Hand-over after my visit to the state railway's central workshop

They are about to tender for a six-axis industrial robot arm with a gripper. It will hold brake pipe for a welder and roll it under the torch. Their other workshops want the same arm, with grippers of their own, for moving heavier parts. With our other customers I count on 1,000 a year.

- Payload: 60 kg at the flange, gripper included, its centre of gravity up to 130 mm ahead of the flange and 150 mm off its axis. Reach to the wrist centre: 2,033 mm.
- Stations stand all round it, so no dead sector. The wrist bends 105° each way; the tool rolls a full turn.
- At least 90°/s on the first three axes and 220°/s on the wrist. Repeatability ±0.1 mm.
- Base and connectors stand on a clear 1 m square of concrete; at most 10 kN of pull per anchor.
- At most 900 kg complete. A truck moves it between halls: forks 150 x 50 mm, up to 1,050 mm between centres.
- Tool flange to ISO 9409-1-100-6-M8. Air at 6 bar. Pipe: 24 mm, up to 3 kg; it must stay held if a hose bursts.
- The welding current, 150 A for a quarter of the time, returns from the pipe and must not pass through the arm.
- Grinding dust and splashes, 5 to 45 °C: IP54, and IP65 for electronics on board.
- ISO 10218-1; it holds its pose when power fails.
- Their cabinet has six 400 V servo drives, 24 V brake outputs and RS-422 for positions.
- Their own fitters service it. Lines to the tool wear first and must change without opening the arm. They also want somewhere to hang lines of their own. Spares must be open to tender for 15 years.

Their ceiling is about €38,000 without the cabinet, so the arm may cost us €24,000.

We machine, weld, form sheet, paint and assemble. Regular suppliers do castings, forgings, mouldings, extrusions, gears, heat treatment and electronics.

## Design

**What the shoulder has to hold**

I number the axes A1 at the base to A6 at the tool. The shoulder axis stands 350 mm out from A1, the link is 850 long, and the wrist centre lies 820 ahead of the elbow and 145 above it: 350 + 850 + √(820² + 145²) = 2,033 mm.

The worst pose is the arm stretched out level. The payload's centre is then 2.0 m from A2: 60 x 9.81 x 2.0 = 1,180 N m. I estimate 1,800 N m more for the links and their drives, so A2 holds about 3,000 N m all day.

A gas or hydraulic balancer would allow a smaller drive. It also adds a cylinder, two pivots and a pressure vessel for the railway to inspect. At this price I leave it out and gear the motor down. One type of 22 N m servomotor serves both A1 and A2. With A1's gearing of 161 to 1 and an assumed efficiency of 0.82 it gives 2,900 N m, which A2 can't live with. A pinion of 15 teeth on crank gears of 75 gives 1 + 40 x 75/15 = 201 to 1, so 3,600 N m. At 102°/s the motor turns at 3,420 rpm, as fast as it does on A1 at 128°/s.

Reducers decide the repeatability. One arc minute of play is 0.6 mm at 2 m, so ordinary planetary gearheads are out. A1 to A3 get bought cycloidal reducers, whose own bearings are the joints. A1 and A2 take size 500, good for 4,900 N m. On A1 tilt settles the size: a hard start of A2 puts an estimated 10,000 N m on a bearing pair rated for 11,000. Those 9% are too little to rest on an estimate: the tilt must be worked out from the final masses before release, and A2's peak torque lowered if it comes out too high. A1 itself only accelerates; its 7,800 N m peak brings the stretched arm to speed in about a quarter of a second. A3 needs some 960 N m. A 12 N m motor at 161 to 1 gives 1,584, and its reducer allows 1,560.

**Iron below, aluminium above**

The housings need oil rooms, bearing seats and cable passages in one body. Weldments would need many joints to be oil-tight, and permanent moulds for cored pieces this large are hard to pay back at 1,000 a year. So I sand-cast them and machine only seats, faces and holes. Base and column are ductile iron, since A2 and A3 don't carry them. Link arm, arm housing, fork and swing housing are A356-T6. In iron the arm housing alone would gain some 70 kg: 70 x 9.81 x 0.85 = 580 N m, nearly all of A2's margin.

**Three drives through one wrist**

Motors at the wrist would be simplest, but they weigh 20.5 kg together. Standing there and not behind the elbow, 1.1 m further forward, they cost A3 220 N m and take cables through the wrist. I put all three behind the elbow and send their motion forward through nested shafts: a tube of 40 to 48 mm for A4, one of 25 to 28 for A5, and a solid 12 mm core for A6.

A4 drives a strain-wave component set in the arm's nose. A5 and A6 turn sideways through bought spiral mitre gears, run along the fork on toothed belts and end in strain-wave units, all nominally 80 to 1. With the load off centre and the wrist bent, A4 and A5 each need about 210 N m, and A6 needs 60 x 9.81 x 0.15 = 88. They are rated 265, 250 and 150; the gear size is good for 268. A crossed roller bearing, 100 x 150 x 20, carries the fork. Some 460 N m of tilt loads it with 2 x 460/0.125 = 7.4 kN, against a static rating of 50.9.

The core is the delicate piece. Between end bearings 768 mm apart it would whirl at about 2,500 rpm, and A6 needs 4,300. A bronze bush in a rubber jacket steadies it at mid-span, which I estimate lifts the limit to 7,000.

Shafts are turned from C45 where they need steps and hardened seal lands, and cut from ground, hardened shafting where one diameter will do. The A4 and A5 motors stand on slotted plates, drawn out by a jack screw to tension their belts; eccentric rollers set the wrist belts.

**More than a full circle**

With no dead sector A1 must turn past 360°, so a fixed stop is impossible. I give it ±185°. A dog on the column takes a pivoting toggle along until that meets its buffer, at ±186.5°. Peak torque puts 7,800/0.175 = 45 kN on the toggle's blade, about 300 MPa at its root in 20 mm S355. In a crash the blade is meant to bend; toggle and buffer ring are then renewed.

Six motor cables and six resolver cables cross A1 in a rolling loop of 225 mm radius inside the drum, together with the welding return and two air hoses. The cables of A1 and A2 branch off on the column; those of the other four motors go on up the link arm, in conduit and then in a spiral guard, and through a hole in the arm. None enters the wrist. The resolver board sits in its own cast case in the connector box, with an O-ring under the cover and a gland for each cable.

**Tool, current and hose**

A phenolic adapter between flange and gripper stops the welding current, and no screw, sleeve or dowel bridges it. A 70 mm² lead takes the current from a finger tip. The bought three-jaw gripper presses with 900 N. At a friction of 0.15 that holds 135 N along the pipe, against 30 N of weight, and check valves keep the pressure in. Lead and air hoses run outside the arm and plug on at a bracket behind the wrist. A rail on the arm's back takes the customer's lines.

Covers and brackets are laser-cut sheet, bent where needed, with no tooling to pay for. Two box tubes on the column, 190 x 80 inside and 952 apart, take the truck's forks.

**Building it and getting at it**

The column gets its A1 reducer first and is screwed to the base from below, on a stand. The A2 reducer, both motors and the link arm follow, then the arm with its own reducer. The A4 tube, strain-wave set and wrist root go in from the front. The fork, with its shafts already in it, slides in after them, then come the swing housing, belts and wrist motors. Covers, cables and tool come last. Each joint is zeroed at a notch, by a feeler on A1 to A5 and a setting gauge on A6. Motors, belts, bearings and seals come off as bought units.

**Against the brief**

- Payload: met on rated torque; A2 works at 83%, A5 at 84%. Reach: met, 2,033 mm.
- Turning: met, A1 ±185°, A5 ±119°. A6 has ±350° bare; whether the tool hose follows a full turn is to be tested.
- Speed: met by motors and gearing, with the A6 core's whirling still to be tested; the slowest are A2 at 102°/s and A5 at 245°/s. Repeatability: to be tested.
- Floor: met, 890 x 805 mm with the power connector. The fork slots above sweep a 1.2 m circle. About 10 kN m of tilt over 0.55 m gives 18 kN on one foot. The two inner anchors stand in line with its screws, which leaves 18/2 = 9 kN each, before the robot's weight is taken off. Set 10 mm further out, they would let the plate pry on its outer edge, 70 mm beyond them: 18 x 80/70/2 = 10.3 kN each. They are 270 mm apart, as at 330 two of their nuts would run into the connector box, and the plate ends 40 mm past them, to pry little there. The tilt is an estimate, so the pull is to be tested.
- Mass: met; 730 kg budgeted, nearer 780 by adding up the pieces.
- Forks: they fit, but moving by truck is missed until the balance is proved. The folded pose that brings the robot's weight between the ends of the slots has to be worked out, and then it needs a trial lift. Half the robot hangs 212 mm outside the four screws of each bracket: 390 x 9.81 x 0.212 = 811 N m, or 811/2/0.036 = 11.3 kN on each screw. Friction holds some 9 kN, so plain screws would slip until their shanks bear. Fitted screws M12 sit there instead, in holes of 13 mm reamed through bracket and column together.
- Flange, air and cabinet: met. Pipe grip: met for the weight of a pipe held upright. A long pipe held level by its end pries at the fingers; that and the burst hose are to be tested. Until a safe overhang is known, no pipe is held level without a roller stand under its far end. We send one with each welding robot, on polyamide rollers, so that no welding current strays through it to earth.
- Welding current: insulated by design, to be tested. IP54: missed at the back of the power socket, as drum and connector box have narrow gaps and no seals. A gasketed cover with cable glands must close it off; its size, the cables' way out of it and how far the box has to grow for it must be worked out. The rest of IP54, IP65 and running at 5 and 45 °C: to be tested.
- Power failure: every motor has a spring-applied brake. A2's must hold 3,000/201 = 15 N m, to be tested. ISO 10218-1 is still to be assessed, with a crash test of the A1 stop.
- Service: met for the tool hose. Bearings, seals, belts and screws are standard sizes; 15 years of motors and reducers must be written into supply contracts. That keeps them on sale but doesn't open them to tender; which other makes fit their seats must be worked out before release.
- Customer's lines: met with a restriction. With the rail on, the controller bars A3 below 10°, and below 15° while the link arm leans back past upright, since with the shoulder folded back the rail can touch the A1 motor from 12° down. The 3° between are 767 x 3 x π/180 = 40 mm at the rail's tip. With the link arm upright and A3 at 10°, the rail still passes some 180 mm above that motor. Full reach needs A3 at atan(145/820) = 10.03°; with 15° barred everywhere it would end at 2,031 mm.
- Cost: not costed, so the €24,000 isn't shown; suppliers' prices and our own hours have to be added up before we tender. Leaving out the balancer, sharing motors, sand casting and plain sheet work serve it.

**What comes next**

The model that follows has neither the power socket's inner cover nor the folded pose yet.

1. Lay out that cover and redraw the connector box round it. Both hold up release.
2. Work out the folded pose, the tilt on A1's bearings and which other makes of motor and reducer fit, do the trial lift and finish the other tests and the ISO 10218-1 assessment, all before release.
3. Order the roller stands. Release needn't wait for them; the first level pipe must.
4. Add up the cost before we tender.

design.py (build123d, millimetres) builds the pieces and their assembly, and ends with product, the parts list, where each made piece names the folder of its shop programs. Its other words: bodies: what moves as one, the first standing still; joins: how the copies of a body hold; joints: a tree, each at 0 in the pose drawn; stops: copies that meet at the end of a range; couples: gears, screws, belts and cables; followers: pushed along until they touch; springs: their two ends; order: each copy with the way it comes from, and how far; show: about six seconds of the product at work; stands: false if it is held, hung or bolted down; mounted: what a wall, door or bench holds; pushed: stays until it is moved on; yearly: how many are made in a year; spec: the ratings, loads, sizes and flows of such a product; drives: what moves each axis; tools: tool points with their payload; harnesses: wires and cables with their ends, holds and runs, cut to length. Part 1 of 5:

FILE: design.py
"""Six-axis industrial robot arm, 60 kg payload, 2033 mm reach, with fork slots, tool hose and gripper."""

import contextlib
import functools
import math
from bisect import bisect
from collections import defaultdict, namedtuple
from itertools import accumulate

from build123d import *


# Each link has its own frame: x ahead, y to its left, z up. A seat is a plane whose z points out of the metal.
Holes = namedtuple("Holes", "seat spots d depth kind sink", defaults=("clear", None))  # kind: clear, tap, tap through, ream, ream blind, port; sink: a counterbore's diameter and depth
Bore = namedtuple("Bore", "seat d depth lead", defaults=(0,))  # lead: the chamfer at its mouth
Fold = namedtuple("Fold", "plane corners t r")  # bent sheet: the corners of its middle line, thickness, inside radius
X, Y, Z = Vector(1, 0, 0), Vector(0, 1, 0), Vector(0, 0, 1)


def seat(origin, out, across=None):
    return Plane(origin, across or (Y if abs(out.X) > 0.9 else X), out)


def turned_over(plane, offset=0):
    return Plane(plane.origin + plane.z_dir * offset, plane.x_dir, -plane.z_dir)


def polar(r, angle):
    return r * math.cos(math.radians(angle)), r * math.sin(math.radians(angle))


def ring(pcd, count, first=0):
    return [polar(pcd / 2, first + 360 * k / count) for k in range(count)]


def pair(pitch):
    return [(-pitch / 2, 0), (pitch / 2, 0)]


def radial(r, angle, z):
    """A seat on an upright drum."""
    return Plane((*polar(r, angle), z), Z, (*polar(1, angle), 0))


def tangential(centre, r, angle, way):
    """A seat that faces along a circle about a y axis; the angle rises from x toward z."""
    (x, z), (u, w) = polar(r, angle), polar(way, angle + 90)
    return Plane(Vector(centre) + (x, 0, z), Y, (u, 0, w))


def outward(centre, r, angle):
    """A seat that faces away from a y axis, likewise."""
    x, z = polar(1, angle)
    return Plane(Vector(centre) + Vector(x, 0, z) * r, Y, (x, 0, z))


def warm_seat(d):
    return round(d * WARM_GRIP - 0.002, 2)


def notch_hole(plane):
    """For a notch pin, whose groove lies along the plane's x."""
    return Holes(plane, CENTRE, NOTCH_SHANK, 12, "ream blind")


def oil_port(plane, depth):
    return Holes(plane, CENTRE, OIL_PLUG[0], depth, "port")


CENTRE = [(0, 0)]
PITCH = {3: 0.5, 4: 0.7, 5: 0.8, 6: 1, 8: 1.25, 10: 1.5, 12: 1.75, 16: 2, 20: 2.5}
CLEAR = {3: 3.4, 4: 4.5, 5: 5.5, 6: 6.6, 8: 9, 10: 11, 12: 13.5, 16: 18, 20: 22}
HEAD = {3: 5.5, 4: 7, 5: 8.5, 6: 10, 8: 13, 10: 16, 12: 18, 20: 30}  # ISO 4762
SOCKET = {3: 2.5, 4: 3, 5: 4, 6: 5, 8: 6, 10: 8, 12: 10, 20: 17}
PLAY = 0.04  # comes off every spigot
TIGHT = 0.02  # interference of a press fit in steel or iron
WARM_GRIP = 0.9994  # a bearing seat in aluminium is this share of its ring, and grips it up to 80 C
NIP = 0.15  # a seat is this much shorter than the ring that is clamped in it, whose width may be 0.1 under size
LAND = {d: d - 0.1 for d in (15, 25, 28, 45)}  # a lip seal's land is hardened and plunge-ground under size, so that bearings pass over it
CLINCH_HOLE = 8.7  # for a self-clinching nut M6
BULKHEAD_HOLE = 20.4  # for a fitting M20 x 1.5
OIL_PLUG, PORT_THREAD = (12, 1.5, 10, 6), 15  # DIN 906 M12 x 1.5: thread, pitch, length, socket
LEAD = 0.8  # lead-in chamfer of bores and spigots
STOCK = 4  # machining allowance on castings
DRAFT = math.tan(math.radians(1.5))

# ---- Axes
FLOOR_PLATE_T = 30
A2_OUT, A2_UP, LINK_LENGTH, A4_UP, FOREARM, HAND_LENGTH = 350, 815, 850, 145, 820, 170
BASE_HEADING = 180
POSE = {"A1": 70, "A2": -124, "A3": 108, "A4": 4, "A5": 95, "A6": 55}
RANGE = {"A1": (-185, 185), "A2": (-135, 35), "A3": (-120, 158), "A4": (-350, 350), "A5": (-119, 119), "A6": (-350, 350)}
RATINGS = {"A1": (2900, 7800, 128), "A2": (3600, 7800, 102), "A3": (1560, 3900, 128), "A4": (265, 670, 260), "A5": (250, 670, 245), "A6": (150, 450, 322)}  # N m rated and peak, degrees a second

# ---- Zeroing: a probe on the gauge cartridge presses its feeler on to the other link, and finds the floor of a notch there
ZERO = {"A1": 0, "A2": -90, "A3": 90, "A4": 0, "A5": 0, "A6": 0}
GAUGE_THREAD, PROBE_THREAD = 10, (12, 1)
GAUGE_REACH, FEELER_GAP, FEELER_STROKE, FEELER_D, FEELER_POINT = 32, 1.5, 4, 4, 1  # from the cartridge's seat to the notch's edge; the feeler rests clear of it
NOTCH_DEPTH, NOTCH_SHANK, NOTCH_HEAD, NOTCH_SEAT_D = 2, 8, 4, 14
GAUGE_BLOCK, GAUGE_PITCH, FEELER_HOLE = (56, 26, 11), 40, 9

# ---- Servomotors: the flange is z = 0 and the shaft points to +z
Motor = namedtuple("Motor", "flange body length pilot pcd screw shaft shaft_length key plugs kg name")
MAIN_KEY, WRIST_MOTOR_KEY, KEY = (10, 8, 32, 5, 3.3), (6, 6, 20, 3.5, 2.8), (4, 4, 16, 2.5, 1.8)  # DIN 6885 A: width, height, length, depth in shaft and in hub
MAIN_MOTOR = Motor(192, 172, 280, 180, 215, 12, 32, 58, MAIN_KEY, -X, 27, "AC servomotor 4.3 kW, 22 N m, 400 V 9 A, with 24 V brake and resolver")
ELBOW_MOTOR = MAIN_MOTOR._replace(length=232, plugs=X, kg=20, name="AC servomotor 3 kW, 12 N m, 400 V 7 A, with 24 V brake and resolver")
WRIST_MOTOR = Motor(120, 116, 192, 110, 130, 8, 19, 38, WRIST_MOTOR_KEY, Z, 7.5, "AC servomotor 1.3 kW, 4.7 N m, 400 V 3.5 A, with 24 V brake and resolver")
ROLL_MOTOR = WRIST_MOTOR._replace(length=156, kg=5.5, name="AC servomotor 0.9 kW, 2.9 N m, 400 V 2.5 A, with 24 V brake and resolver")
END_SCREW, END_THREAD = {32: 8, 19: 6}, 18  # in the motors' shaft ends
PILOT_LENGTH, MOTOR_FLANGE_T, MOTOR_CAP = 8, 14, 16
MOTOR_SCREW = {12: 35, 8: 25}  # length of the flange screws

# ---- Cycloidal reducers of A1 to A3: the case seats on z = 0 and the output looks to +z
Cycloid = namedtuple("Cycloid", "od spigot back case out out_d pcd screws out_pcd out_screws motor_gap spur kg name")
Spur = namedtuple("Spur", "pinion crank shift")  # teeth of the input stage, and the pinion's profile shift; the crank gears have as much the other way
FAST_SPUR, SLOW_SPUR = Spur(18, 72, 0), Spur(15, 75, 0.3)  # at one centre distance
HEAVY = Cycloid(325, 270, 35, 75, 82, 230, 296, 16, 180, 16, 150, FAST_SPUR, 57, "two-stage cycloidal reducer 500, 161 to 1, 4900 N m, main bearings for 11000 N m of tilt")
# A2 has no counterbalancer: it takes A1's size of reducer, geared slower
BIG = HEAVY._replace(motor_gap=138, spur=SLOW_SPUR, name="two-stage cycloidal reducer 500, 201 to 1, 4900 N m, main bearings for 11000 N m of tilt")
SMALL = Cycloid(288, 236, 26, 53, 60, 190, 262, 12, 156, 12, 192, FAST_SPUR, 27, "two-stage cycloidal reducer 160, 161 to 1, 1560 N m")
SPUR_MODULE, RING_PINS, SPUR_WIDTH, SPUR_BACKLASH = 1.25, 40, 16, 0.08
CRANK_RADIUS = SPUR_MODULE * (FAST_SPUR.pinion + FAST_SPUR.crank) / 2
CASE_GRIP, CARRIER_THREAD = 35, 22  # under the heads of the case screws; depth of the carrier's threads
LINK_FACE = -160  # y of the A2 and A3 carriers

# ---- Strain-wave units of A5 and A6: the flange seats on z = 0 and the output looks to +z
WAVE_OD, WAVE_FLANGE_T, WAVE_PCD, WAVE_SCREWS, WAVE_BODY, WAVE_BACK = 158, 12, 146, 20, 130, 25
WAVE_OUT, WAVE_OUT_D, WAVE_OUT_PCD, WAVE_OUT_SCREWS, WAVE_BORE, WAVE_RATIO = 27, 108, 80, 12, 56, 80
WAVE_HUB, WAVE_THREAD = (-22, -2), 14
WAVE_SPOTS, WAVE_OUT_SPOTS = ring(WAVE_PCD, WAVE_SCREWS, 9), ring(WAVE_OUT_PCD, WAVE_OUT_SCREWS, 15)
# A4 has the same gear as a cup component set of size 40, without bearings; the faces that mate with it have that size's mounting
SPLINE_OD, SPLINE_T, SPLINE_SPOTS = 135, 17, ring(120, 12, 15)
CUP_END, CUP_BOSS, CUP_BOSS_T, CUP_BORE, CUP_SPOTS = 45.6, 64, 8.5, 32, ring(50, 8)
CUP_SHIM, CUP_RING_T = 0.5, 4

# ---- Base
FOOT_ANGLES, FOOT_RADIUS, FOOT_PITCH, FOOT_TIP, FOOT_WIDTH, FOOT_T, FOOT_RING = (0, 120, 240), 322, 84, 358, 160, 40, 630
FOOT_CLEAR = 3  # between the feet
DRUM_R, DRUM_T, DRUM_TOP, RIM_TOP = 280, 3, 478, 74
BOX_HALF, BOX_FRONT, BOX_BACK, BOX_TOP, BOX_T = 185, -214, -385, 318, 3
LID_T = 4
LID_TOP = BOX_TOP + LID_T
A1_SEAT = seat((0, 0, 432), -Z)
PEDESTAL_TOP, PEDESTAL_T, SPIGOT_DEPTH = A1_SEAT.origin.Z - HEAVY.out, 26, 4
PEDESTAL = [(440, 30), (400, 50), (352, 80), (330, 130), (290, PEDESTAL_TOP - 16), (274, PEDESTAL_TOP + SPIGOT_DEPTH + STOCK)]  # diameter, z
PEDESTAL_ROOM = [(400, -20), (392, 10), (340, 40), (304, 76), (284, 130), (246, PEDESTAL_TOP - PEDESTAL_T - 18), (224, PEDESTAL_TOP - PEDESTAL_T - STOCK)]
PEDESTAL_HOLE, PEDESTAL_BACK_FACE = 136, 208
FOOT_SPOTS = [tuple(Vector(FOOT_RADIUS, side * FOOT_PITCH / 2).rotate(Axis.Z, a))[:2] for a in FOOT_ANGLES for side in (-1, 1)]
FOOT_HOLES = Holes(seat((0, 0, FOOT_T), Z), FOOT_SPOTS, CLEAR[20], FOOT_T, sink=(36, 20))
BASE_RECESS = Bore(seat((0, 0, PEDESTAL_TOP + SPIGOT_DEPTH), Z), HEAVY.out_d, SPIGOT_DEPTH, LEAD)
BASE_RING = Holes(seat((0, 0, PEDESTAL_TOP), Z), ring(HEAVY.out_pcd, HEAVY.out_screws, 180 / HEAVY.out_screws), CLEAR[12], PEDESTAL_T)
DRUM_LOW_SCREWS = [(4, 58), (136, 58)]  # angle from the front, z
DRUM_HIGH_SCREWS = [(74, 430), (152, 420), (152, 380), (165, 420), (165, 385)]
STRAP_SCREWS = [(4, 425), (4, 385)]
HOOP_T, HOOP_Z, STRAP_T, STRAP_ANGLE, STRAP_BOTTOM = 8, (365, 445), 4, 16, 330
SEAM = 0.1  # half the gap between rolled ends, in degrees
DRUM_SCREWS = DRUM_LOW_SCREWS + DRUM_HIGH_SCREWS + STRAP_SCREWS
DRUM_WINDOW = (139.5, FOOT_T, LID_TOP + 1)  # from this angle to the rear, between these heights: each half slides off past the box
BOX_SCREW_X, BOX_SCREW_Z, BOX_FLOOR = (-254, -282), 58, 26
EARTH_TAP = Holes(seat((-350, 20, BOX_FLOOR), Z), CENTRE, 8, 13, "tap")
RIM_TAPS = [Holes(radial(DRUM_R - DRUM_T, side * a, z), CENTRE, 6, 11, "tap") for a, z in DRUM_LOW_SCREWS for side in (1, -1)]
BOX_TAPS = [Holes(seat((x, side * (BOX_HALF - BOX_T), BOX_SCREW_Z), side * Y), CENTRE, 6, 11, "tap") for x in BOX_SCREW_X for side in (1, -1)]
DRAIN_ANGLE, DRAIN_Z, DRAIN_HOSE, DRAIN_BEND = 300, 19, (14, 8), 90  # A1's oil runs from the middle of its carrier to a cap at the base's edge
DRAIN_HOLE = Holes(radial(FOOT_RING / 2 + 1, DRAIN_ANGLE, DRAIN_Z), CENTRE, DRAIN_HOSE[0] + 1, 138)
POST_AT, POST_D = (-302, 112), 26
POST_HOLE = Holes(seat((*POST_AT, 66), Z), CENTRE, 20, 34, "ream blind")

# ---- Trailing stop of A1: a dog on the column takes a toggle along until that meets its buffer, 1.5 degrees beyond either end of the range
TOGGLE_SEAT, STOP_PAD_WIDTH, STOP_WALL = Plane((-165, 0, 285), -Y, -X), 100, 55
TOGGLE_T, TOGGLE_NOSE, TOGGLE_TAIL, TOGGLE_SWING, TOGGLE_HUB, TOGGLE_TIP, BLADE_TAPER = 20, 169, 110, 20, 120, 28, 10
STOP_SHANK, STOP_JOURNAL, STOP_RING, STOP_WASHER_T = 50, 55, 68, 4
STOP_PAD_FOOT = -TOGGLE_TAIL - TOGGLE_HUB / 2 - 4
STOP_BORES = [Bore(TOGGLE_SEAT.shift_origin(TOGGLE_SEAT.origin - drop * Z), STOP_SHANK, STOP_WALL + 1, LEAD) for drop in (0, TOGGLE_TAIL)]
TOGGLE_BORE = Bore(Plane.XY.offset(TOGGLE_T), STOP_JOURNAL + 0.2, TOGGLE_T)
DOG_TIP, DOG_HALF, DOG_Z = 190, 15, (434, 470)
DOG_TOP_HALF = DOG_HALF + (DOG_Z[1] - DOG_Z[0]) * math.tan(math.radians(TOGGLE_SWING + BLADE_TAPER))  # its flanks lie flat on the blade

# ---- Conduit clamps: bore, height of the bore's axis, screw pitch
Clamp = namedtuple("Clamp", "bore height pitch")
LOOP_CLAMP, ARM_CLAMP, HOSE_CLAMP, RISER_CLAMP = Clamp(58, 34, 84), Clamp(48, 29, 72), Clamp(38, 23, 60), Clamp(19, 14, 40)
CLAMP_WIDTH, CLAMP_FOOT = 24, 6
LOOP_R, LOOP_ANGLE, LOOP_PAD_TOP = 225, 228, 86  # the rolling loop of A1 starts here, below and above
LOOP_TOE = 6  # the lower clamp points inward by this angle, and keeps the conduit off the drum
LOOP_PAD = Holes(Plane((*polar(LOOP_R, LOOP_ANGLE), LOOP_PAD_TOP), (*polar(1, LOOP_ANGLE + LOOP_TOE), 0), Z), pair(LOOP_CLAMP.pitch), 6, 12, "tap")

# ---- Rotating column
A2_CENTRE = Vector(A2_OUT, 0, A2_UP)
A2_SEAT = seat((A2_OUT, LINK_FACE + BIG.out, A2_UP), -Y)
COLUMN_REDUCERS = [(A1_SEAT, HEAVY), (A2_SEAT, BIG)]
COLUMN_BOTTOM, COLUMN_WALL, COLUMN_EDGE, COLUMN_CROWN, SHOULDER_R = 494, 12, 18, 12, 162
COLUMN_CORNERS = [(-330, 532), (-330, 440), (128, 440)]  # with the shoulder they span the side view
COLUMN_PLANS = [(COLUMN_BOTTOM - STOCK, 0, 235), (990, 26, 134)]  # z, y of the round back's centre, its radius
COLUMN_TAPER = (5, 12)  # left and right flank close in toward the front by these angles
MOTOR_POCKET, MOTOR_WELL, WELL, MOTOR_FACE = 268, 276, seat((-8, 0, 600), Z), 258
REAR_PAD, REAR_WINDOW = (-236, 96, 618), (-182, 78, 590)  # x, half width, top
HOOD_TAPS = Holes(seat((REAR_PAD[0] + 2, 0, REAR_PAD[2] - 11), -X), pair(90), 6, 11, "tap")
LUG_HALF, LUG_Z, LUG_ROOT, LUG_TIP = 60, (578, 644), 238, 284
BUFFER_R, BUFFER_Y, BUFFER_D, BUFFER_H = 198, -128, 40, 28  # the buffers stand 1.5 degrees beyond the ranges
A2_BUFFERS = [Holes(tangential(A2_CENTRE + BUFFER_Y * Y, BUFFER_R, a, way), CENTRE, 8, 16, "tap") for a, way in ((-63, 1), (163, -1))]
A1_MOTOR_SEAT = Plane(A1_SEAT.origin + HEAVY.motor_gap * Z, Y, Z)  # a motor's sockets lie toward its seat's y
A2_MOTOR_SEAT = Plane(A2_SEAT.origin + BIG.motor_gap * Y, -X, Y)
APRON_R, APRON_T, APRON_HOLE, COLUMN_NECK = 292, 12, 330, 324
APRON_TAPS = Holes(seat((0, 0, COLUMN_BOTTOM), -Z), ring(390, 6, 30), 8, 15, "tap")
FITTED_SCREW = (13, 14, 35)  # M12: the shank's diameter and length, and the whole length; plain screws would slip under the robot's weight
LUG_TAPS = [Holes(Plane((way * LUG_HALF, side * 264, sum(LUG_Z) / 2), Z, way * X), pair(36), 12, 30, "tap", (FITTED_SCREW[0], 8)) for side in (1, -1) for way in (1, -1)]
CHIN_TAPS = Holes(Plane((412, -54, 602), X, (0, -DRAFT, -1)), pair(ARM_CLAMP.pitch), 6, 10, "tap")
A2_CABLE_HOLE, CABLE_BUSH = (seat((120, 0, 690), Y), 44), (38, 178, 202)  # the bush: bore, y from and to
COLUMN_PORTS = [oil_port(radial(MOTOR_FACE / 2 - 3, 190, 560), 46), *(oil_port(outward(A2_SEAT.offset(-BIG.back - 8).origin, 160, a), 42) for a in (100, -46))]  # fill of A1, fill and drain of A2
BUFFER_LUG_Y, A2_NOTCH_ANGLE, NOTCH_R = BUFFER_Y - BUFFER_D / 2 - 2, 168, 186
A2_NOTCH_WAY = X.rotate(Axis.Y, -A2_NOTCH_ANGLE)
A2_NOTCH = notch_hole(Plane(A2_CENTRE + A2_NOTCH_WAY * NOTCH_R + BUFFER_LUG_Y * Y, A2_NOTCH_WAY, -Y))  # in the rear buffer's lug

# ---- Link arm: rows are x, lower and upper edge, inner and outer face (as -y), fullness outside and inside, parting
LINK_PARTING, LINK_WALL, LINK_FLANGE_T, LINK_OUTER = 212, 15, 26, 314
LINK_ROWS = [(x, -half, half, 164, outer, (n, 7), LINK_PARTING) for x, half, outer, n in
             [(-162, 162, 308, 3.6), (30, 160, 309, 4), (150, 153, 316, 5.6), (280, 143, 335, 5), (420, 132, 341, 4.6), (560, 121, 335, 4.4), (715, 118, 314, 4.4), (835, 138, 306, 3.6), (990, 140, 306, 3.4)]]
LINK_ENDS = dict(start=(162, "z"), end=(140, "z"))
LINK_HUBS = [(0, BIG, 306, 216), (LINK_LENGTH, SMALL, 262, 188)]  # x, reducer, diameter of the flange, of the opening opposite
LINK_FLANGE_HOLE, COVER_RIM, COVER_T = 96, 20, 4  # the outer side
LINK_LUGS = [(198, 58, 112, -112), (LINK_LENGTH - 198, 58, 104, -110)]  # x, length, width, y of the tip
LINK_RIB_R, LINK_RIB_ANGLES, LINK_RIB_WIDTH = 174, (-160, -82), 24  # on the front of the shoulder hub
LINK_CLAMP_TAPS = Holes(Plane((280, -342, 0), Z, -Y), pair(ARM_CLAMP.pitch), 6, 10, "tap")
A3_NOTCH = notch_hole(seat((LINK_LENGTH - NOTCH_R, LINK_LUGS[1][3], 0), Y))
A2_EAR_WAY, A2_EAR_FACE, A2_EAR_T = A2_NOTCH_WAY.rotate(Axis.Y, -ZERO["A2"]), LINK_PARTING + 4, 44
A2_GAUGE_TAP = Holes(Plane(A2_EAR_WAY * NOTCH_R - A2_EAR_FACE * Y, A2_EAR_WAY, -Y), CENTRE, GAUGE_THREAD, A2_EAR_T, "tap through", (22, A2_EAR_FACE + BUFFER_LUG_Y - NOTCH_HEAD - GAUGE_REACH))

# ---- Arm housing: rows are x, lower and upper edge, left and right face (as -y), fullness
ARM_NOSE, ARM_BACK, ARM_WALL, ROOT_D = 420, -232, 11, 182
ARM_ROWS = [(*row, 0) for row in
            [(ARM_BACK - 6, -80, 222, -76, 76, 6), (-170, -88, 236, -80, 80, 5), (-100, -118, 240, -86, 84, 4.5), (0, -146, 238, -88, 86, 4.5),
             (100, -122, 238, -88, 86, 4.5), (200, -44, 238, -86, 84, 4.5), (290, 36, 237, -82, 82, 3.6), (340, 53, 236, -80, 82, 3),
             (385, 55, 235, -90, 90, 2), (ARM_NOSE + STOCK, 55, 235, -90, 90, 2)]]
A3_SEAT, ELBOW_BOSS, A3_MOTOR_TURN = seat((0, LINK_FACE + SMALL.out, 0), -Y), 316, 21
A3_MOTOR_SEAT = Plane(A3_SEAT.origin + SMALL.motor_gap * Y, X.rotate(Axis.Y, A3_MOTOR_TURN), Y)
A3_PORTS = [oil_port(outward(-63 * Y, ELBOW_BOSS / 2, a), 54) for a in (-45, -135)]
A4_BELT_SPAN, A5_BELT_SPAN = 175, 150
# The A4 and A5 motors stand on slotted plates, which go in to take the belt and are drawn out along x by a jack screw
PLATE_SEATS = [Plane((-200, A4_BELT_SPAN, A4_UP), Y, -X), Plane((ARM_BACK, 0, A4_UP - A5_BELT_SPAN), -Z, -X)]
PLATE_T, PLATE_HALF, PLATE_TONGUE, BELT_SLACKEN, BELT_TAKE_UP = 12, (60, 77), (83, 20), 5, 4
SLIDEWAY_END = -PLATE_HALF[0] - BELT_SLACKEN - 3
PLATE_BORE = Bore(Plane.XY.offset(PLATE_T), WRIST_MOTOR.pilot, PLATE_T, LEAD)
PLATE_SPOTS = [(u, v) for u in (-42, 42) for v in (-68, 68)]
PLATE_SLOTS, PLATE_TRAVEL = [(u + (BELT_SLACKEN - BELT_TAKE_UP) / 2, v) for u, v in PLATE_SPOTS], BELT_SLACKEN + BELT_TAKE_UP
PLATE_TAPS = [Holes(plane, PLATE_SPOTS, 6, 18, "tap") for plane in PLATE_SEATS]
JACK_LUG_T, JACK_DROP, JACK_TIP, JACK_LENGTH, JACK_SEAT_D = 6, 13, 70, 25, 8
JACK_LUG_TAPS = Holes(Plane((PLATE_TONGUE[0], 0, PLATE_T / 2), Y, X), pair(26), 5, 10, "tap")
JACK_LUG_HOLES = [Holes(Plane.XY.offset(JACK_LUG_T), JACK_LUG_TAPS.spots, CLEAR[5], JACK_LUG_T), Holes(Plane.XY.offset(JACK_LUG_T), [(0, -JACK_DROP)], 6, JACK_LUG_T, "tap through")]
JACK_SEATS = [Plane(plane.from_local_coords((JACK_TIP, 0, PLATE_T / 2 - JACK_DROP)), X, plane.x_dir) for plane in PLATE_SEATS]
A4_MOTOR_SEAT, A5_MOTOR_SEAT = [Plane(plane.offset(PLATE_T).origin, across, -X) for plane, across in zip(PLATE_SEATS, (Y, Z))]
A6_MOTOR_SEAT = Plane((-286, 0, A4_UP), Z, -X)
BELT_CASE = [(x, z0, z1, -y, -20, (n, 4), -44) for x, z0, z1, y, n in [(-210, 70, 224, 246, 9), (-132, 70, 230, 246, 8), (-98, 88, 230, 222, 5), (-56, 130, 226, 168, 4), (0, 156, 218, 112, 3), (44, 170, 212, 72, 3)]]
BELT_PLUG = Bore(seat((-152, 244, A4_UP), Y), 44, 16)  # for looking at the A4 belt
ARM_CROSS_HOLE = (seat((236, 0, 76), Y), 58)
NAME_PAD = (230, 350, 32, 87)  # raised on the left flank: x from and to, half height, y
NOSE_BORE, NOSE_WALL = Bore(seat((ARM_NOSE, 0, A4_UP), X), SPLINE_OD, 11, LEAD), 46
A4_SEAT = NOSE_BORE.seat.offset(-NOSE_BORE.depth)
NOSE_SEAL_BORE, SPLINE_TAPS = Bore(A4_SEAT, 80, 16, LEAD), Holes(A4_SEAT, SPLINE_SPOTS, 6, 16, "tap")
NOSE_SEAL = A4_SEAT.offset(-NOSE_SEAL_BORE.depth)
NOSE_BEARING_BORE = Bore(NOSE_SEAL, 68, NOSE_WALL + 1 - NOSE_BORE.depth - NOSE_SEAL_BORE.depth, LEAD)  # H7, bored with the spline's seat; the A4 tube's front bearing floats in it
NOSE_BEARING = NOSE_SEAL.origin.X - 15
ROOT_GAUGE_ANGLE = -20
NOSE_TAPS = Holes(NOSE_BORE.seat, ring(162, 16, ROOT_GAUGE_ANGLE)[1:], 6, 15, "tap")  # the gauge takes the place of one
BULKHEAD_BORE, BULKHEAD_T = Bore(seat((-154, 0, A4_UP), -X), warm_seat(68), 18, LEAD), 24
BULKHEAD_CLIP = BULKHEAD_BORE.depth - 12
BULKHEAD_BEARING = BULKHEAD_BORE.seat.origin.X + BULKHEAD_CLIP
A3_BUFFERS = [Holes(tangential(BUFFER_Y * Y, BUFFER_R, a, way), CENTRE, 8, 16, "tap") for a, way in ((5, -1), (33, 1))]
PAD_TOP = 256
RING_PAD, RAIL_PAD = [Holes(Plane((x, 0, PAD_TOP), Y, Z), pair(44), 8, 14, "tap") for x in (190, -160)]
ARM_CLAMP_TAPS = Holes(Plane((140, A3_MOTOR_SEAT.origin.Y, 140), X.rotate(Axis.Y, -68), Y), pair(HOSE_CLAMP.pitch), 6, 10, "tap")
HOSE_CLAMP_TAPS = Holes(Plane((50, 0, PAD_TOP - 12), X + Y, Z), pair(HOSE_CLAMP.pitch), 6, 10, "tap")
RISER_TAPS = Holes(Plane((322, -90, 165), X, -Y), pair(RISER_CLAMP.pitch), 6, 10, "tap")  # holds the tool's supply on its way to the couplings
A3_EAR_FACE = A3_NOTCH.seat.origin.Y + NOTCH_HEAD + GAUGE_REACH - GAUGE_BLOCK[2]
A3_GAUGE_PAD = Holes(seat((0, A3_EAR_FACE, -NOTCH_R), Y), pair(GAUGE_PITCH), 5, A3_EAR_FACE - A3_SEAT.origin.Y, "tap through")

# ---- Wrist: the fork's and the hand's origin is the wrist centre
ROOT_BEARING, ROOT_FRONT, ROOT_MOUTH, CLAMP_RING_T = (462, 482), 515, 174, 15  # along the arm
FORK_RING_D, FORK_RING_T, OUTPUT_FLANGE_T, OUTPUT_RIM, FORK_RING_PCD = 166, 18, 35, 12, 156
FORK_BACK = ROOT_BEARING[1] + OUTPUT_FLANGE_T + FORK_RING_T - FOREARM
FORK_RING_SPOTS = [polar(FORK_RING_PCD / 2, side * a) for a in range(45, 121, 15) for side in (1, -1)]
FORK_ROWS = [(FORK_BACK - 3, -72, 72, -72, 72, 2, 0), (-230, -72, 72, -72, 72, 2, 0), (-170, -72, 74, -70, 70, 2.1, 0), (-135, -72, 86, -62, 62, 2.8, 0), (-122, -72, 92, -53, 53, 3, 0), (-106, -72, 100, -32, 32, 3.4, 0)]
CHEEK_ROWS = [(-200, 24, 60, -26, 26, 3, 0), (-150, 40, 98, -42, 42, 4, 0), (-100, 86, 126, -50, 50, 5, 0), (-60, 89, 131, -56, 56, 6, 0), (-8, 89, 131, -62, 62, 6, 0), (63, 89, 131, -63, 63, 6, 0)]
BELT_CHEEK, BELT_ROOM = (-280, 58, 30), (-266, 46, 24)  # x of the back, radius of the nose, of the back corners
BELT_CHEEK_Y, BELT_FLOOR, BELT_COVER_T = (-54, -132), -74, 6
GEAR_ROOM, GEAR_ROOM_END = 94, -129
A5_CROSS, A6_CROSS = -235, -165  # x of the two cross shafts
GEAR_FRONT, GEAR_BACK, GEAR_SHOULDER = 23, 42, 43  # along a mitre gear's axis, from the cone's apex; the shim behind the gear is picked to set its mesh
GEAR_FLOOR, FIRST_BEARING, INNER_PULLEY, OUTER_PULLEY, PULLEY_WIDTH = 40, 44, 80, 106, 20  # likewise
SHORT_MOUTH, LONG_MOUTH, SEAL_ROOM = 79, 102, 9  # where the cross shafts' bores end; a lip seal and a circlip lie inside the mouth
HAND_SIDE, SLEEVE_WEB, SLEEVE_END, SUPPORT_BEARING = 50, (55, 66), 103.5, (63, 74)  # along A5, toward the belts
FORK_BORE = Bore(seat((FORK_BACK, 0, 0), -X), 100, 11, LEAD)
FORK_TAPS = Holes(FORK_BORE.seat, ring(120, 8, 22.5), 8, 18, "tap")
CROSS_BORES = [Bore(seat((x, -mouth, 0), -Y), 35, mouth - FIRST_BEARING, 0.5) for x, mouth in ((A5_CROSS, LONG_MOUTH), (A6_CROSS, SHORT_MOUTH))]
CROSS_LIP, CROSS_BOSS, CROSS_FACE = 30, 52, 56
FORK_PORTS = [oil_port(seat((-200, 0, side * 71), side * Z), 28) for side in (1, -1)]  # fill and drain
ROLLER_D, ROLLER_Z, ROLLER_THROW, ROLLER_FOOT, ROLLER_GRIP = 32, (9.5, 26.5), 3, 16, 23  # eccentric tension rollers, which take up 2 mm of belt each way
ROLLER_AT = {"A5": (42, 16.3), "A6": (42, 17.3)}  # ahead of and above their cross shafts
ROLLER_TAPS = Holes(seat((0, BELT_FLOOR, 0), -Y), [(x + u - ROLLER_THROW, v) for x, (u, v) in zip((A5_CROSS, A6_CROSS), ROLLER_AT.values())], 6, 16, "tap", (18, 2))
SUPPORT_BORE = Bore(seat((0, BELT_FLOOR, 0), -Y), warm_seat(90), 21, 0.5)
CORE_BORE = Bore(seat((FORK_ROWS[-1][0], 0, 0), X), warm_seat(24), 13, LEAD)
CORE_LIP = 20
CAP_BORE, CAP_T = Bore(seat((A5_CROSS, 80, 0), Y), 62, 16, LEAD), 11
CHEEK_FACE, CHEEK_PAD = 85, 96
CHEEK_RECESS = Bore(seat((0, 131, 0), Y), 98, 10)
CHEEK_BORE = Bore(CHEEK_RECESS.seat.offset(-CHEEK_RECESS.depth), WAVE_BORE, 40, 0.5)
CHEEK_RING = Holes(CHEEK_BORE.seat, WAVE_OUT_SPOTS, CLEAR[6], 40)
COVER_SPOTS = [(x, side * 52) for x in (-210, -140, -70, 0) for side in (1, -1)] + [polar(52, 32), polar(52, -32), (-273, 24), (-273, -24)]
COVER_TAPS = Holes(seat((0, BELT_CHEEK_Y[1], 0), -Y), COVER_SPOTS, 5, 10, "tap")
A5_SEAT, A6_SEAT = seat((0, CHEEK_FACE - WAVE_OUT, 0), Y), seat((128, 0, 0), X)
HAND_RIM = 82
HAND_BARREL = [(96, -HAND_SIDE - 3), (104, -46), (118, -36), (140, -20), (148, 0), (150, 26), (2 * HAND_RIM, 36), (2 * HAND_RIM, A5_SEAT.origin.Y + 3)]  # diameter, y
HAND_ROWS = [(10, -40, 50, -66, 66, 2.4, 0), (45, -48, 54, -71, 71, 2.4, 0), (74, -51, 56, -73, 73, 2.4, 0), *[(x, -HAND_RIM, HAND_RIM, -HAND_RIM, HAND_RIM, 2, 0) for x in (112, A6_SEAT.origin.X + 3)]]
HAND_PORTS = [oil_port(outward(12 * Y, 74, a), 32) for a in (127, -127)]  # fill and drain
A6_INPUT_BORE = Bore(seat((LONG_MOUTH, 0, 0), X), 35, LONG_MOUTH - FIRST_BEARING, 0.5)
CARTRIDGE_BORE = Bore(seat((0, -HAND_SIDE, 0), -Y), 66, 17, LEAD)
CARTRIDGE_TAPS = Holes(CARTRIDGE_BORE.seat, ring(77, 6), 4, 9.5, "tap")
A5_STOP, HAND_PAD, WRIST_BUFFER = RANGE["A5"][1] + 1.5, (82, 77), (25, 8)  # at this angle a pad of the hand (x, z) meets two buffers (diameter, height)
A5_BUFFERS = [Holes(Plane(Rot(0, side * A5_STOP, 0) * seat((HAND_PAD[0], 0, -side * (HAND_PAD[1] + WRIST_BUFFER[1])), side * Z, Y).location), pair(30), 6, 7, "tap") for side in (1, -1)]
A5_GAUGE_R = 56
A5_GAUGE_TAP = Holes(seat((-A5_GAUGE_R, BELT_FLOOR, 0), -Y), CENTRE, GAUGE_THREAD, SUPPORT_BORE.depth, "tap through", ROLLER_TAPS.sink)
A5_NOTCH = notch_hole(A5_GAUGE_TAP.seat.offset(-A5_GAUGE_TAP.sink[1] - GAUGE_REACH - NOTCH_HEAD))
A6_NOTCH = seat((A6_SEAT.origin.X, HAND_RIM, 0), Y)  # a stepped setting gauge lies in this notch and in the tool flange's
TOOL_FLANGE_D, TOOL_PCD, TOOL_PILOT, TOOL_DOWEL = 125, 100, 63, 8  # ISO 9409-1-100-6-M8

# ---- Turned pieces: contours are (diameter, z) with z rising; grooves are (diameter, from, to); keys give the middle of each keyway
Turned = namedtuple("Turned", "outer inner grooves inner_grooves keys holes", defaults=((),) * 5)
SHAFT_CLIP = {12: (1, 11.5, 1.1), 25: (1.2, 23.9, 1.3), 40: (1.75, 37.5, 1.85), 45: (1.75, 42.5, 1.85), 55: (2, 52, 2.15)}  # DIN 471: thickness, groove, its width
BORE_CLIP = {32: (1.2, 33.7, 1.3), 35: (1.5, 37, 1.6), 62: (2, 65, 2.15), 68: (2.5, 71, 2.65)}  # DIN 472
E_CLIP = {FEELER_D: (0.6, 3.2, 0.7)}  # DIN 6799


def steps(z, *lengths, edge=0.5, lead_in=None):
    """A stepped contour from z through each (diameter, up to z), chamfered at both ends and at the top of the diameter lead_in; a bore's edge is negative."""
    points, c = [], abs(edge)
    for d, to in lengths:
        points += [(d, z), (d, to - c), (d - 2 * edge, to)] if d == lead_in else [(d, z), (d, to)]
        z = to
    (d0, z0), (d1, z1) = points[0], points[-1]
    return [(d0 - 2 * edge, z0), (d0, z0 + c), *points[1:-1], (d1, z1 - c), (d1 - 2 * edge, z1)]


def clip_seat(d, z, way, table=SHAFT_CLIP):
    """The groove of a circlip that bears on the face at z and lies on that side of it."""
    return (table[d][1], *sorted((z, z + way * table[d][2])))


def top(z):
    return Plane.XY.offset(z)


def underside(z):
    return seat((0, 0, z), -Z)


def o_ring_seat(d, z):
    return d - 4.8, z - 2, z + 2


def seal_lead(contour, d, small):
    """The contour with a 20 degree lead-in, from the diameter small, at the upper end of that seal's land."""
    k = max(k for k, (size, _) in enumerate(contour) if size == LAND[d])
    z = contour[k][1]
    return [*contour[:k], (LAND[d], z - round((LAND[d] - small) / 2 / math.tan(math.radians(20)), 1)), (small, z), *contour[k + 1:]]


def cross_shaft(mouth, pulley):
    """Gear, bearing, the collar that keeps the bearings apart, bearing and seal, pulley."""
    end = pulley + PULLEY_WIDTH
    contour = steps(GEAR_FRONT - 3, (12, GEAR_SHOULDER), (15, FIRST_BEARING + 11), (20, mouth - SEAL_ROOM - 11), (15, mouth - SEAL_ROOM), (LAND[15], pulley), (12, end + 4))
    return Turned(seal_lead(contour, 15, 13.4), grooves=[clip_seat(12, GEAR_FRONT, -1), clip_seat(12, end, 1)], keys=[GEAR_FRONT + 10, pulley + 10])


def spur_circles(teeth, shift):
    """Root, pitch and tip diameter."""
    return [SPUR_MODULE * (teeth + 2 * height) for height in (shift - 1.25, 0, shift + 1)]


def pinion_blank(unit):
    root, _, tip = spur_circles(unit.spur.pinion, unit.spur.shift)
    end = unit.motor_gap - unit.back - 1
    teeth = end - SPUR_WIDTH - 2
    hub = min(PINION_HUB, teeth - HOB_RUN_OUT)
    return Turned([(47, 11), (48, 11.5), (48, hub), (36, hub + 6), (tip, hub + 8), (tip, end)],
                  [*steps(11, (MAIN_MOTOR.shaft, MAIN_MOTOR.shaft_length), (CLEAR[8], end), edge=-0.5)[:-2], (CLEAR[8], end)], [(math.floor(root), hub + 8, teeth)])


NEEDLE_SEAT, NEEDLE_SEAL = 15.985, (12, 16, 3)  # 16 N6
A4_TUBE_SEAT = 37 - TIGHT
PINION_HUB, HOB_RUN_OUT = 64, 26  # a hub ends so far from the motor's flange at most, and so far short of the teeth at least
A4_PULLEY, A5_PULLEY, PULLEY_BOSS = -182, -214, 8  # x of their back faces in the arm
A4_HUB = [A4_SEAT.origin.X + SPLINE_T + z - WAVE_HUB[1] for z in WAVE_HUB]
A5_APEX, A6_APEX = FOREARM + A5_CROSS, FOREARM + A6_CROSS
CORE_BEARING = FOREARM + CORE_BORE.seat.origin.X - CORE_BORE.depth
ROOT_GAUGE = Holes(Plane((*polar(87, ROOT_GAUGE_ANGLE), 442), (*polar(1, ROOT_GAUGE_ANGLE + 90), 0), (*polar(1, ROOT_GAUGE_ANGLE), 0)), pair(GAUGE_PITCH), 5, 10, "tap")
A4_NOTCH = Plane(ROOT_GAUGE.seat.offset(GAUGE_BLOCK[2] - GAUGE_REACH).origin, Z, ROOT_GAUGE.seat.z_dir)
ROOT_FACE = ROOT_BEARING[1] - NIP  # of root and hub: both rings stand proud of it, so that clamp ring and output flange squeeze them
WRIST_ROOT = Turned(steps(ARM_NOSE, (ROOT_D, ROOT_FRONT), edge=1.5), steps(ARM_NOSE, (SPLINE_OD, ROOT_BEARING[0]), (150, ROOT_FACE), (ROOT_MOUTH, ROOT_FRONT), edge=-1, lead_in=150), [(ROOT_D - 2, 464, 465.5)],
                    holes=[Holes(top(ROOT_FACE), NOSE_TAPS.spots, CLEAR[6], ROOT_FACE - ARM_NOSE)])
CLAMP_RING = Turned(steps(0, (ROOT_MOUTH - 0.4, CLAMP_RING_T)), steps(0, (136, CLAMP_RING_T), edge=-0.5), holes=[Holes(top(CLAMP_RING_T), NOSE_TAPS.spots, CLEAR[6], CLAMP_RING_T)])
HUB_BACK, HUB_FACE, HUB_FLOOR, HUB_SHOULDER, HUB_PILOT = 438, A4_SEAT.origin.X + CUP_END + CUP_SHIM, 473, 114, 60
WRIST_HUB = Turned(steps(HUB_BACK, (132, ROOT_BEARING[0] - 2), (HUB_SHOULDER, ROOT_BEARING[0]), (100, ROOT_FACE), edge=LEAD),
                   steps(HUB_BACK, (108, HUB_FACE), (CUP_BORE, HUB_FLOOR), (HUB_PILOT, ROOT_FACE), edge=-LEAD),
                   holes=[Holes(top(ROOT_FACE), WAVE_OUT_SPOTS, 8, 16, "tap"), Holes(top(HUB_FLOOR), CUP_SPOTS, 6, HUB_FLOOR - HUB_FACE, "tap through")])
CUP_RING = Turned(steps(-CUP_RING_T, (CUP_BOSS - 1, 0), (CUP_BORE - PLAY / 2, CUP_BOSS_T + 5.5), edge=0.3), steps(-CUP_RING_T, (29.5, CUP_BOSS_T + 5.5), edge=-0.3),
                  holes=[Holes(underside(-CUP_RING_T), CUP_SPOTS, CLEAR[6], CUP_RING_T)])  # under the heads of the cup's screws; its spigot centres the cup on the hub
OUTPUT_FLANGE = Turned(steps(-5, (HUB_PILOT - PLAY, 0), (HUB_SHOULDER, OUTPUT_FLANGE_T - OUTPUT_RIM), (FORK_RING_D, OUTPUT_FLANGE_T), edge=LEAD), steps(-5, (44, OUTPUT_FLANGE_T - 6), (HUB_PILOT, OUTPUT_FLANGE_T), edge=-LEAD),
                       holes=[Holes(top(OUTPUT_FLANGE_T), WAVE_OUT_SPOTS, CLEAR[8], OUTPUT_FLANGE_T, sink=(14, 9)), Holes(top(OUTPUT_FLANGE_T), FORK_RING_SPOTS, 5, OUTPUT_RIM, "tap through")])
RING_END, RING_BEARING = FORK_RING_T + FORK_BORE.depth - 1, A5_CROSS - GEAR_SHOULDER - 12 - FORK_BACK + FORK_RING_T
FORK_RING = Turned(steps(-5, (HUB_PILOT - PLAY, 0), (FORK_RING_D, FORK_RING_T), (FORK_BORE.d - PLAY, RING_END), edge=LEAD), steps(-5, (40, RING_BEARING), (warm_seat(47), RING_END), edge=-LEAD),
                   [o_ring_seat(FORK_BORE.d, RING_END - 4.5)],
                   holes=[Holes(top(FORK_RING_T), FORK_RING_SPOTS, CLEAR[5], FORK_RING_T, sink=(12, 8)), Holes(underside(0), FORK_TAPS.spots, CLEAR[8], FORK_RING_T, sink=(14, 9))])
CARTRIDGE = Turned(steps(41, (CARTRIDGE_BORE.d - PLAY, HAND_SIDE), (88, 61), (62, SUPPORT_BEARING[0]), (55, INNER_PULLEY - 1)), steps(41, (47, SLEEVE_WEB[0]), (40, SLEEVE_WEB[1]), (47, INNER_PULLEY - 1), edge=-0.5),
                   [o_ring_seat(CARTRIDGE_BORE.d, 45), clip_seat(55, SUPPORT_BEARING[1], 1)], holes=[Holes(top(61), CARTRIDGE_TAPS.spots, CLEAR[4], 11, sink=(8, 5))])
TOOL_FLANGE_T = HAND_LENGTH - A6_SEAT.origin.X - WAVE_OUT
TOOL_SPOTS, DOWEL_SPOT = ring(TOOL_PCD, 6, 0), [polar(TOOL_PCD / 2, 90)]
FLANGE_NOTCH = radial(TOOL_FLANGE_D / 2, -ZERO["A6"], TOOL_FLANGE_T / 2)
TOOL_FLANGE = Turned(steps(-4, (WAVE_BORE - PLAY, 0), (TOOL_FLANGE_D, TOOL_FLANGE_T), edge=LEAD), steps(-4, (24, TOOL_FLANGE_T - 6), (TOOL_PILOT, TOOL_FLANGE_T), edge=-LEAD),
                     holes=[Holes(top(TOOL_FLANGE_T), WAVE_OUT_SPOTS, CLEAR[6], TOOL_FLANGE_T, sink=(11, 7)), Holes(top(TOOL_FLANGE_T), TOOL_SPOTS, 8, TOOL_FLANGE_T, "tap through"),
                            Holes(top(TOOL_FLANGE_T), DOWEL_SPOT, TOOL_DOWEL, TOOL_FLANGE_T, "ream")])
A4_TUBE = Turned(seal_lead(steps(A4_PULLEY - 4, (45, BULKHEAD_BEARING + 12), (48, NOSE_BEARING), (45, NOSE_SEAL.origin.X + 1), (LAND[45], A4_HUB[0]), (40, A4_HUB[1] + 4)), 45, 42.4),
                 steps(A4_PULLEY - 4, (A4_TUBE_SEAT, A4_PULLEY + 3), (32, A4_HUB[1] + 4), edge=-0.5),
                 [clip_seat(45, A4_PULLEY, -1), clip_seat(45, NOSE_BEARING + 12, 1), clip_seat(40, A4_HUB[1], 1)], keys=[A4_PULLEY + 14, A4_HUB[0] + 10])
A5_TUBE_ENDS, A5_TUBE_SHOULDER = (A5_PULLEY - 4, A5_APEX - GEAR_FRONT + 3), A5_APEX - GEAR_SHOULDER - 12
CORE_NEEDLES = (A5_TUBE_ENDS[0] + 4, A5_TUBE_ENDS[1] - 11)
A5_TUBE_BORE = 15
CORE_STEADY, STEADY_LENGTH = 162, 16
STEADY_OD, STEADY_JACKET = 14, A5_TUBE_BORE + 0.25  # its rubber jacket takes up the scatter of the drawn bore
A5_TUBE = Turned(steps(A5_TUBE_ENDS[0], (25, A4_PULLEY + 3), (28, A5_TUBE_SHOULDER - 12), (LAND[28], A5_TUBE_SHOULDER), (25, A5_TUBE_ENDS[1])),
                 steps(A5_TUBE_ENDS[0], (NEEDLE_SEAT, CORE_NEEDLES[0] + 10), (A5_TUBE_BORE, CORE_NEEDLES[1] - NEEDLE_SEAL[2]), (NEEDLE_SEAT, A5_TUBE_ENDS[1]), edge=-0.5),
                 [clip_seat(25, A5_PULLEY, -1), clip_seat(25, A5_APEX - GEAR_FRONT, 1)], keys=[A5_PULLEY + 16, A5_APEX - GEAR_FRONT - 10])
A6_CORE = Turned(steps(A6_MOTOR_SEAT.origin.X + ROLL_MOTOR.shaft_length + 1, (12, CORE_BEARING + 8.5)),
                 grooves=[clip_seat(12, A6_APEX - GEAR_SHOULDER, -1), clip_seat(12, A6_APEX - GEAR_FRONT, 1), clip_seat(12, CORE_BEARING, -1), clip_seat(12, CORE_BEARING + 6, 1)], keys=[-235, A6_APEX - GEAR_FRONT - 10])

LONG_CROSS_SHAFT, SHORT_CROSS_SHAFT = cross_shaft(LONG_MOUTH, OUTER_PULLEY), cross_shaft(SHORT_MOUTH, INNER_PULLEY)
SLEEVE_NEEDLE = 90
A6_SLEEVE = Turned(steps(GEAR_FRONT - 3, (25, SLEEVE_WEB[0]), (LAND[25], SLEEVE_WEB[1]), (25, SLEEVE_WEB[1] + 12), (29, INNER_PULLEY), (25, SLEEVE_END)),
                   steps(GEAR_FRONT - 3, (14, SLEEVE_NEEDLE), (NEEDLE_SEAT, SLEEVE_END), edge=-0.5),
                   [clip_seat(25, GEAR_FRONT, -1), clip_seat(25, INNER_PULLEY + PULLEY_WIDTH, 1)], keys=[GEAR_FRONT + 10, INNER_PULLEY + 10])
A5_HUB = [-A5_SEAT.origin.Y - z for z in WAVE_HUB]
A5_CLIPS = [(-CHEEK_FACE - 10, -CHEEK_FACE), A5_HUB[::-1], (OUTER_PULLEY, OUTER_PULLEY + PULLEY_WIDTH)]  # on both sides of the locating bearing, the wave generator and the pulley
A5_INPUT_SHAFT = Turned(steps(A5_CLIPS[0][0] - 4, (12, A5_CLIPS[-1][1] + 4)), keys=[A5_HUB[1] + 10, OUTER_PULLEY + 10], grooves=[clip_seat(12, z, way) for faces in A5_CLIPS for z, way in zip(faces, (-1, 1))])
GEAR_CAP = Turned(steps(0, (CAP_BORE.d - PLAY, CAP_T), edge=LEAD), grooves=[o_ring_seat(CAP_BORE.d, 5)], holes=[Holes(top(CAP_T), CENTRE, 5, 5, "tap")])  # a screw in its thread pulls it
PLUG_COLLAR, PLUG_COLLAR_T = CHEEK_BORE.seat.origin.Y - CHEEK_FACE, 4
PLUG_END = PLUG_COLLAR + 6
CENTRING_PLUG = Turned(steps(-5, (WAVE_BORE - PLAY, PLUG_COLLAR), (CHEEK_RECESS.d - 2, PLUG_COLLAR + PLUG_COLLAR_T), (WAVE_BORE, PLUG_END), edge=LEAD), steps(-5, (27, 0), (32, PLUG_END), edge=-0.5),
                       inner_grooves=[clip_seat(32, 10, 1, BORE_CLIP)],
                       holes=[Holes(top(PLUG_COLLAR + PLUG_COLLAR_T), WAVE_OUT_SPOTS, CLEAR[6], PLUG_COLLAR_T),
                              Holes(top(PLUG_COLLAR + PLUG_COLLAR_T), pair(WAVE_OUT_PCD), 5, PLUG_COLLAR_T, "tap through")])  # screws in the two threads lift it out
GAUGE_FOOT, GAUGE_TOP, GAUGE_SPRING = -22, 18, (4, 14)
SPRING_WIRE, SPRING_D, SPRING_COILS, SPRING_FREE = 0.5, 6, 6, 14
GAUGE_CARTRIDGE = Turned(steps(GAUGE_FOOT, (7.8, -GAUGE_BLOCK[2]), (GAUGE_THREAD, 0), (16, 10), (PROBE_THREAD[0], GAUGE_TOP), edge=0.6),
                         [(d, z) for d, *ends in ((FEELER_D + 0.03, GAUGE_FOOT, GAUGE_SPRING[0]), (6.3, GAUGE_SPRING[0], GAUGE_SPRING[1] - FEELER_STROKE), (8, GAUGE_SPRING[1] - FEELER_STROKE, GAUGE_TOP)) for z in ends],
                         [(7.8, -2.65, 0), (10.6, 10, 11.6)])
FEELER_TIP = FEELER_GAP - GAUGE_REACH
FEELER = Turned([(FEELER_POINT, FEELER_TIP), (FEELER_D, FEELER_TIP + 2.5), (FEELER_D, GAUGE_TOP - 1.3), (FEELER_D - 0.6, GAUGE_TOP - 1)],
                grooves=[clip_seat(FEELER_D, GAUGE_FOOT, -1, E_CLIP), clip_seat(FEELER_D, GAUGE_SPRING[1], 1, E_CLIP)])
NOTCH_PIN = Turned(steps(-9, (NOTCH_SHANK + 2 * TIGHT, 0), (12, NOTCH_HEAD)))
POST_FOOT, POST_TOP = POST_HOLE.seat.origin.Z, COLUMN_BOTTOM - GAUGE_REACH - NOTCH_HEAD
NOTCH_POST = Turned(steps(POST_FOOT - 28, (POST_HOLE.d + 2 * TIGHT, POST_FOOT), (POST_D, POST_TOP), edge=1), holes=[notch_hole(seat((0, 0, POST_TOP), Z, Vector(POST_AT)))])
STOP_PIN = Turned(steps(2 - STOP_WALL, (STOP_SHANK + 3 * TIGHT, 0), (STOP_JOURNAL, TOGGLE_T + 1), edge=1), holes=[Holes(top(TOGGLE_T + 1), CENTRE, 12, 24, "tap")])

# ---- Ground spiral mitre gears: the cone's apex is the origin. With this spiral angle the mesh presses each gear on its shim, whichever way it turns
MITRE_MODULE, MITRE_TEETH, MITRE_ADDENDUM, MITRE_DEDENDUM, MITRE_BACKLASH, MITRE_SPIRAL, MITRE_PRESSURE = 3, 20, 2.5, 3.6, 0.06, 20, 21.2
MITRE_CONE = MITRE_MODULE * MITRE_TEETH / 2 / math.sin(math.radians(45))

# ---- Gripper. Its adapter insulates it: no screw, sleeve or dowel reaches from the tool flange to the gripper
# Every screw is tightened on a flanged steel sleeve, whose shank is a little shorter than the laminate that it passes
ADAPTER_D, ADAPTER_RIM, ADAPTER_T, GRIPPER_D, GRIPPER_H, GRIPPER_PILOT, GRIPPER_PCD = 176, 14, 30, 116, 45, 40, 84
GRIPPER_SPOTS, JAW_ANGLES = ring(GRIPPER_PCD, 3, 30), (90, 210, 330)
GRIPPER_DOWELS = Holes(top(ADAPTER_T), [polar(GRIPPER_PCD / 2, a) for a in JAW_ANGLES[1:]], 6, 14, "ream blind")
HOSE_ARM_SPOTS, HOSE_ARM_R, HOSE_ARM_T = [polar(76, 90 + a) for a in (-16, 16)], 235, 8
SLEEVE_FLANGE_T, SLEEVE_NIP, SLEEVE_SINK = 4, 0.05, ADAPTER_T - ADAPTER_RIM
FLANGE_SLEEVES = Holes(top(ADAPTER_T), TOOL_SPOTS, 14, ADAPTER_T, "ream", (22, SLEEVE_SINK))
HOSE_ARM_SLEEVES = Holes(top(ADAPTER_T), HOSE_ARM_SPOTS, 12, ADAPTER_T, "ream", (20, SLEEVE_SINK))
GRIPPER_SLEEVES = HOSE_ARM_SLEEVES._replace(seat=underside(0), spots=[(x, -y) for x, y in GRIPPER_SPOTS])
SCREW_SLEEVE, THREAD_SLEEVE = [Turned(steps(SLEEVE_NIP - ADAPTER_RIM, (holes.d + 3 * TIGHT, 0), (holes.sink[0] - 0.5, SLEEVE_FLANGE_T), edge=0.3),
                                      holes=[Holes(top(SLEEVE_FLANGE_T), CENTRE, d, ADAPTER_RIM + SLEEVE_FLANGE_T, kind)])
                               for holes, d, kind in ((FLANGE_SLEEVES, CLEAR[8], "clear"), (GRIPPER_SLEEVES, 6, "tap through"))]
ADAPTER = Turned([(TOOL_PILOT - 1.6, -5), (TOOL_PILOT - PLAY, -4.2), (TOOL_PILOT - PLAY, 0), (ADAPTER_D - 2, 0), (ADAPTER_D, 1), (ADAPTER_D, ADAPTER_RIM - 1), (ADAPTER_D - 2, ADAPTER_RIM), (144, ADAPTER_RIM), (126, ADAPTER_T)],
                 steps(-5, (GRIPPER_PILOT, ADAPTER_T), edge=-LEAD),
                 holes=[FLANGE_SLEEVES, HOSE_ARM_SLEEVES, GRIPPER_DOWELS, Holes(top(ADAPTER_T), DOWEL_SPOT, TOOL_DOWEL, ADAPTER_T, "ream"), GRIPPER_SLEEVES])
JAW, JAW_STROKE = (25, 55, 16, 12), 8  # from and to along the radius, width, height; drawn open
JAW_Z = GRIPPER_H + 2 - JAW[3]
AIR_PORTS = [seat((x, 76, 18), Y) for x in (-14, 14)]
HOSE_ARM_HOLES = Holes(top(0), HOSE_ARM_SPOTS, CLEAR[6], HOSE_ARM_T)
HOSE_ARM_TAPS = Holes(Plane((0, HOSE_ARM_R, -HOSE_ARM_T), Y, -Z), pair(HOSE_CLAMP.pitch), 6, HOSE_ARM_T, "tap through")
JAW_SPOTS, TIP_SPOTS = [(32, 0), (48, 0)], [(40, -11), (40, 11)]
FINGER, FINGER_TIP = (22, 68, 36, 56), (16, 58, 36, 54)
TIP_OUTLINE = [(FINGER_TIP[0] + x, way * y) for way in (-1, 1) for x, y in ((FINGER_TIP[1] - FINGER_TIP[0], FINGER_TIP[2] / 2), (5, FINGER_TIP[2] / 2), (0, 11))[::way]]
FINGER_HOLES = [Holes(top(FINGER[3]), JAW_SPOTS, CLEAR[5], FINGER[3], sink=(10, 28)), Holes(top(FINGER[3]), TIP_SPOTS, 5, 10, "tap")]
TIP_HOLES = Holes(top(FINGER_TIP[3]), TIP_SPOTS, CLEAR[5], FINGER_TIP[3], sink=(10, 27))
LUG_GROOVE, WELDING_LUG_T, SPRING_WASHER = (24, 2), 4, (8.4, 18, 2)  # the welding lead's lug lies flat in this groove, which keeps it from turning; DIN 6796, pressed flat
TIP_LUG = Holes(seat((FINGER_TIP[1] - LUG_GROOVE[1], 0, 24), X), CENTRE, 8, 13, "tap")
TIP_GROOVE = (24, 3)  # diameter and depth of the flute that holds the tube
GAUGE_HOLES = [Holes(top(GAUGE_BLOCK[2]), pair(GAUGE_PITCH), CLEAR[5], GAUGE_BLOCK[2], sink=(10, 3)), Holes(top(GAUGE_BLOCK[2]), CENTRE, GAUGE_THREAD, GAUGE_BLOCK[2], "tap through")]

# ---- Plate and sheet
FOOT_PLATE = [(-60, -175), (20, -175), (80, -110), (80, 110), (20, 175), (-60, 175)]
ANCHOR_HOLES = Holes(top(0), [(0, -135), (0, 135), (54, 0)], CLEAR[16], FLOOR_PLATE_T)  # two in line with the foot's screws, so that the plate doesn't pry on its outer edge
FOOT_TAPS = Holes(top(0), [(0, -FOOT_PITCH / 2), (0, FOOT_PITCH / 2)], 20, FLOOR_PLATE_T, "tap through")
BOX_MID = BOX_HALF - BOX_T / 2
BOX = Fold(Plane.XY, [(BOX_FRONT, BOX_MID), (BOX_BACK + BOX_T / 2, BOX_MID), (BOX_BACK + BOX_T / 2, -BOX_MID), (BOX_FRONT, -BOX_MID)], BOX_T, 3)
LID = Fold(Plane.YZ, [(y * (BOX_HALF + LID_T / 2), z) for y, z in ((1, BOX_TOP - 28), (1, BOX_TOP + LID_T / 2), (-1, BOX_TOP + LID_T / 2), (-1, BOX_TOP - 28))], LID_T, 4)
LID_NUTS = [Holes(seat((x, side * BOX_HALF, BOX_TOP - 18), side * Y), CENTRE, 6, BOX_T) for x in BOX_SCREW_X for side in (1, -1)]
POWER_SOCKET, POWER_BOX, POWER_WINDOW = seat((-330, BOX_HALF, 214), Y), (96, 140, 58), (52, 84)
POWER_SPOTS = [(u, v) for u in (-32, 32) for v in (-56, 56)]
DATA_SOCKET, WELDING_SOCKET = seat((BOX_BACK, 148, 125), -X), seat((BOX_BACK, 70, 100), -X)
EARTH_STUD = Holes(seat((BOX_BACK, 140, 56), -X), CENTRE, CLEAR[8], BOX_T)
STUD_LENGTH, STUD_OUTSIDE = 50, 25
EARTH_NUT, LOCK_WASHER, LUG_T = (8, 13, 6.8), (8.4, 15, 0.8), 1.5  # ISO 4032 M8; DIN 6798 A, whose teeth bite through the coat; a cable lug
BOARD_SIZE, STANDOFF, STANDOFF_STUD = (190, 100, 1.6), 8, 6
BOARD_SPOTS = [(u, v) for u in (-89, 0, 89) for v in (-44, 44)]
# The resolver board lies in a sealed case, which is let into the box's back wall and opens outward; its x points down
CASE = Plane((BOX_BACK, -102, 174), -Z, -X)
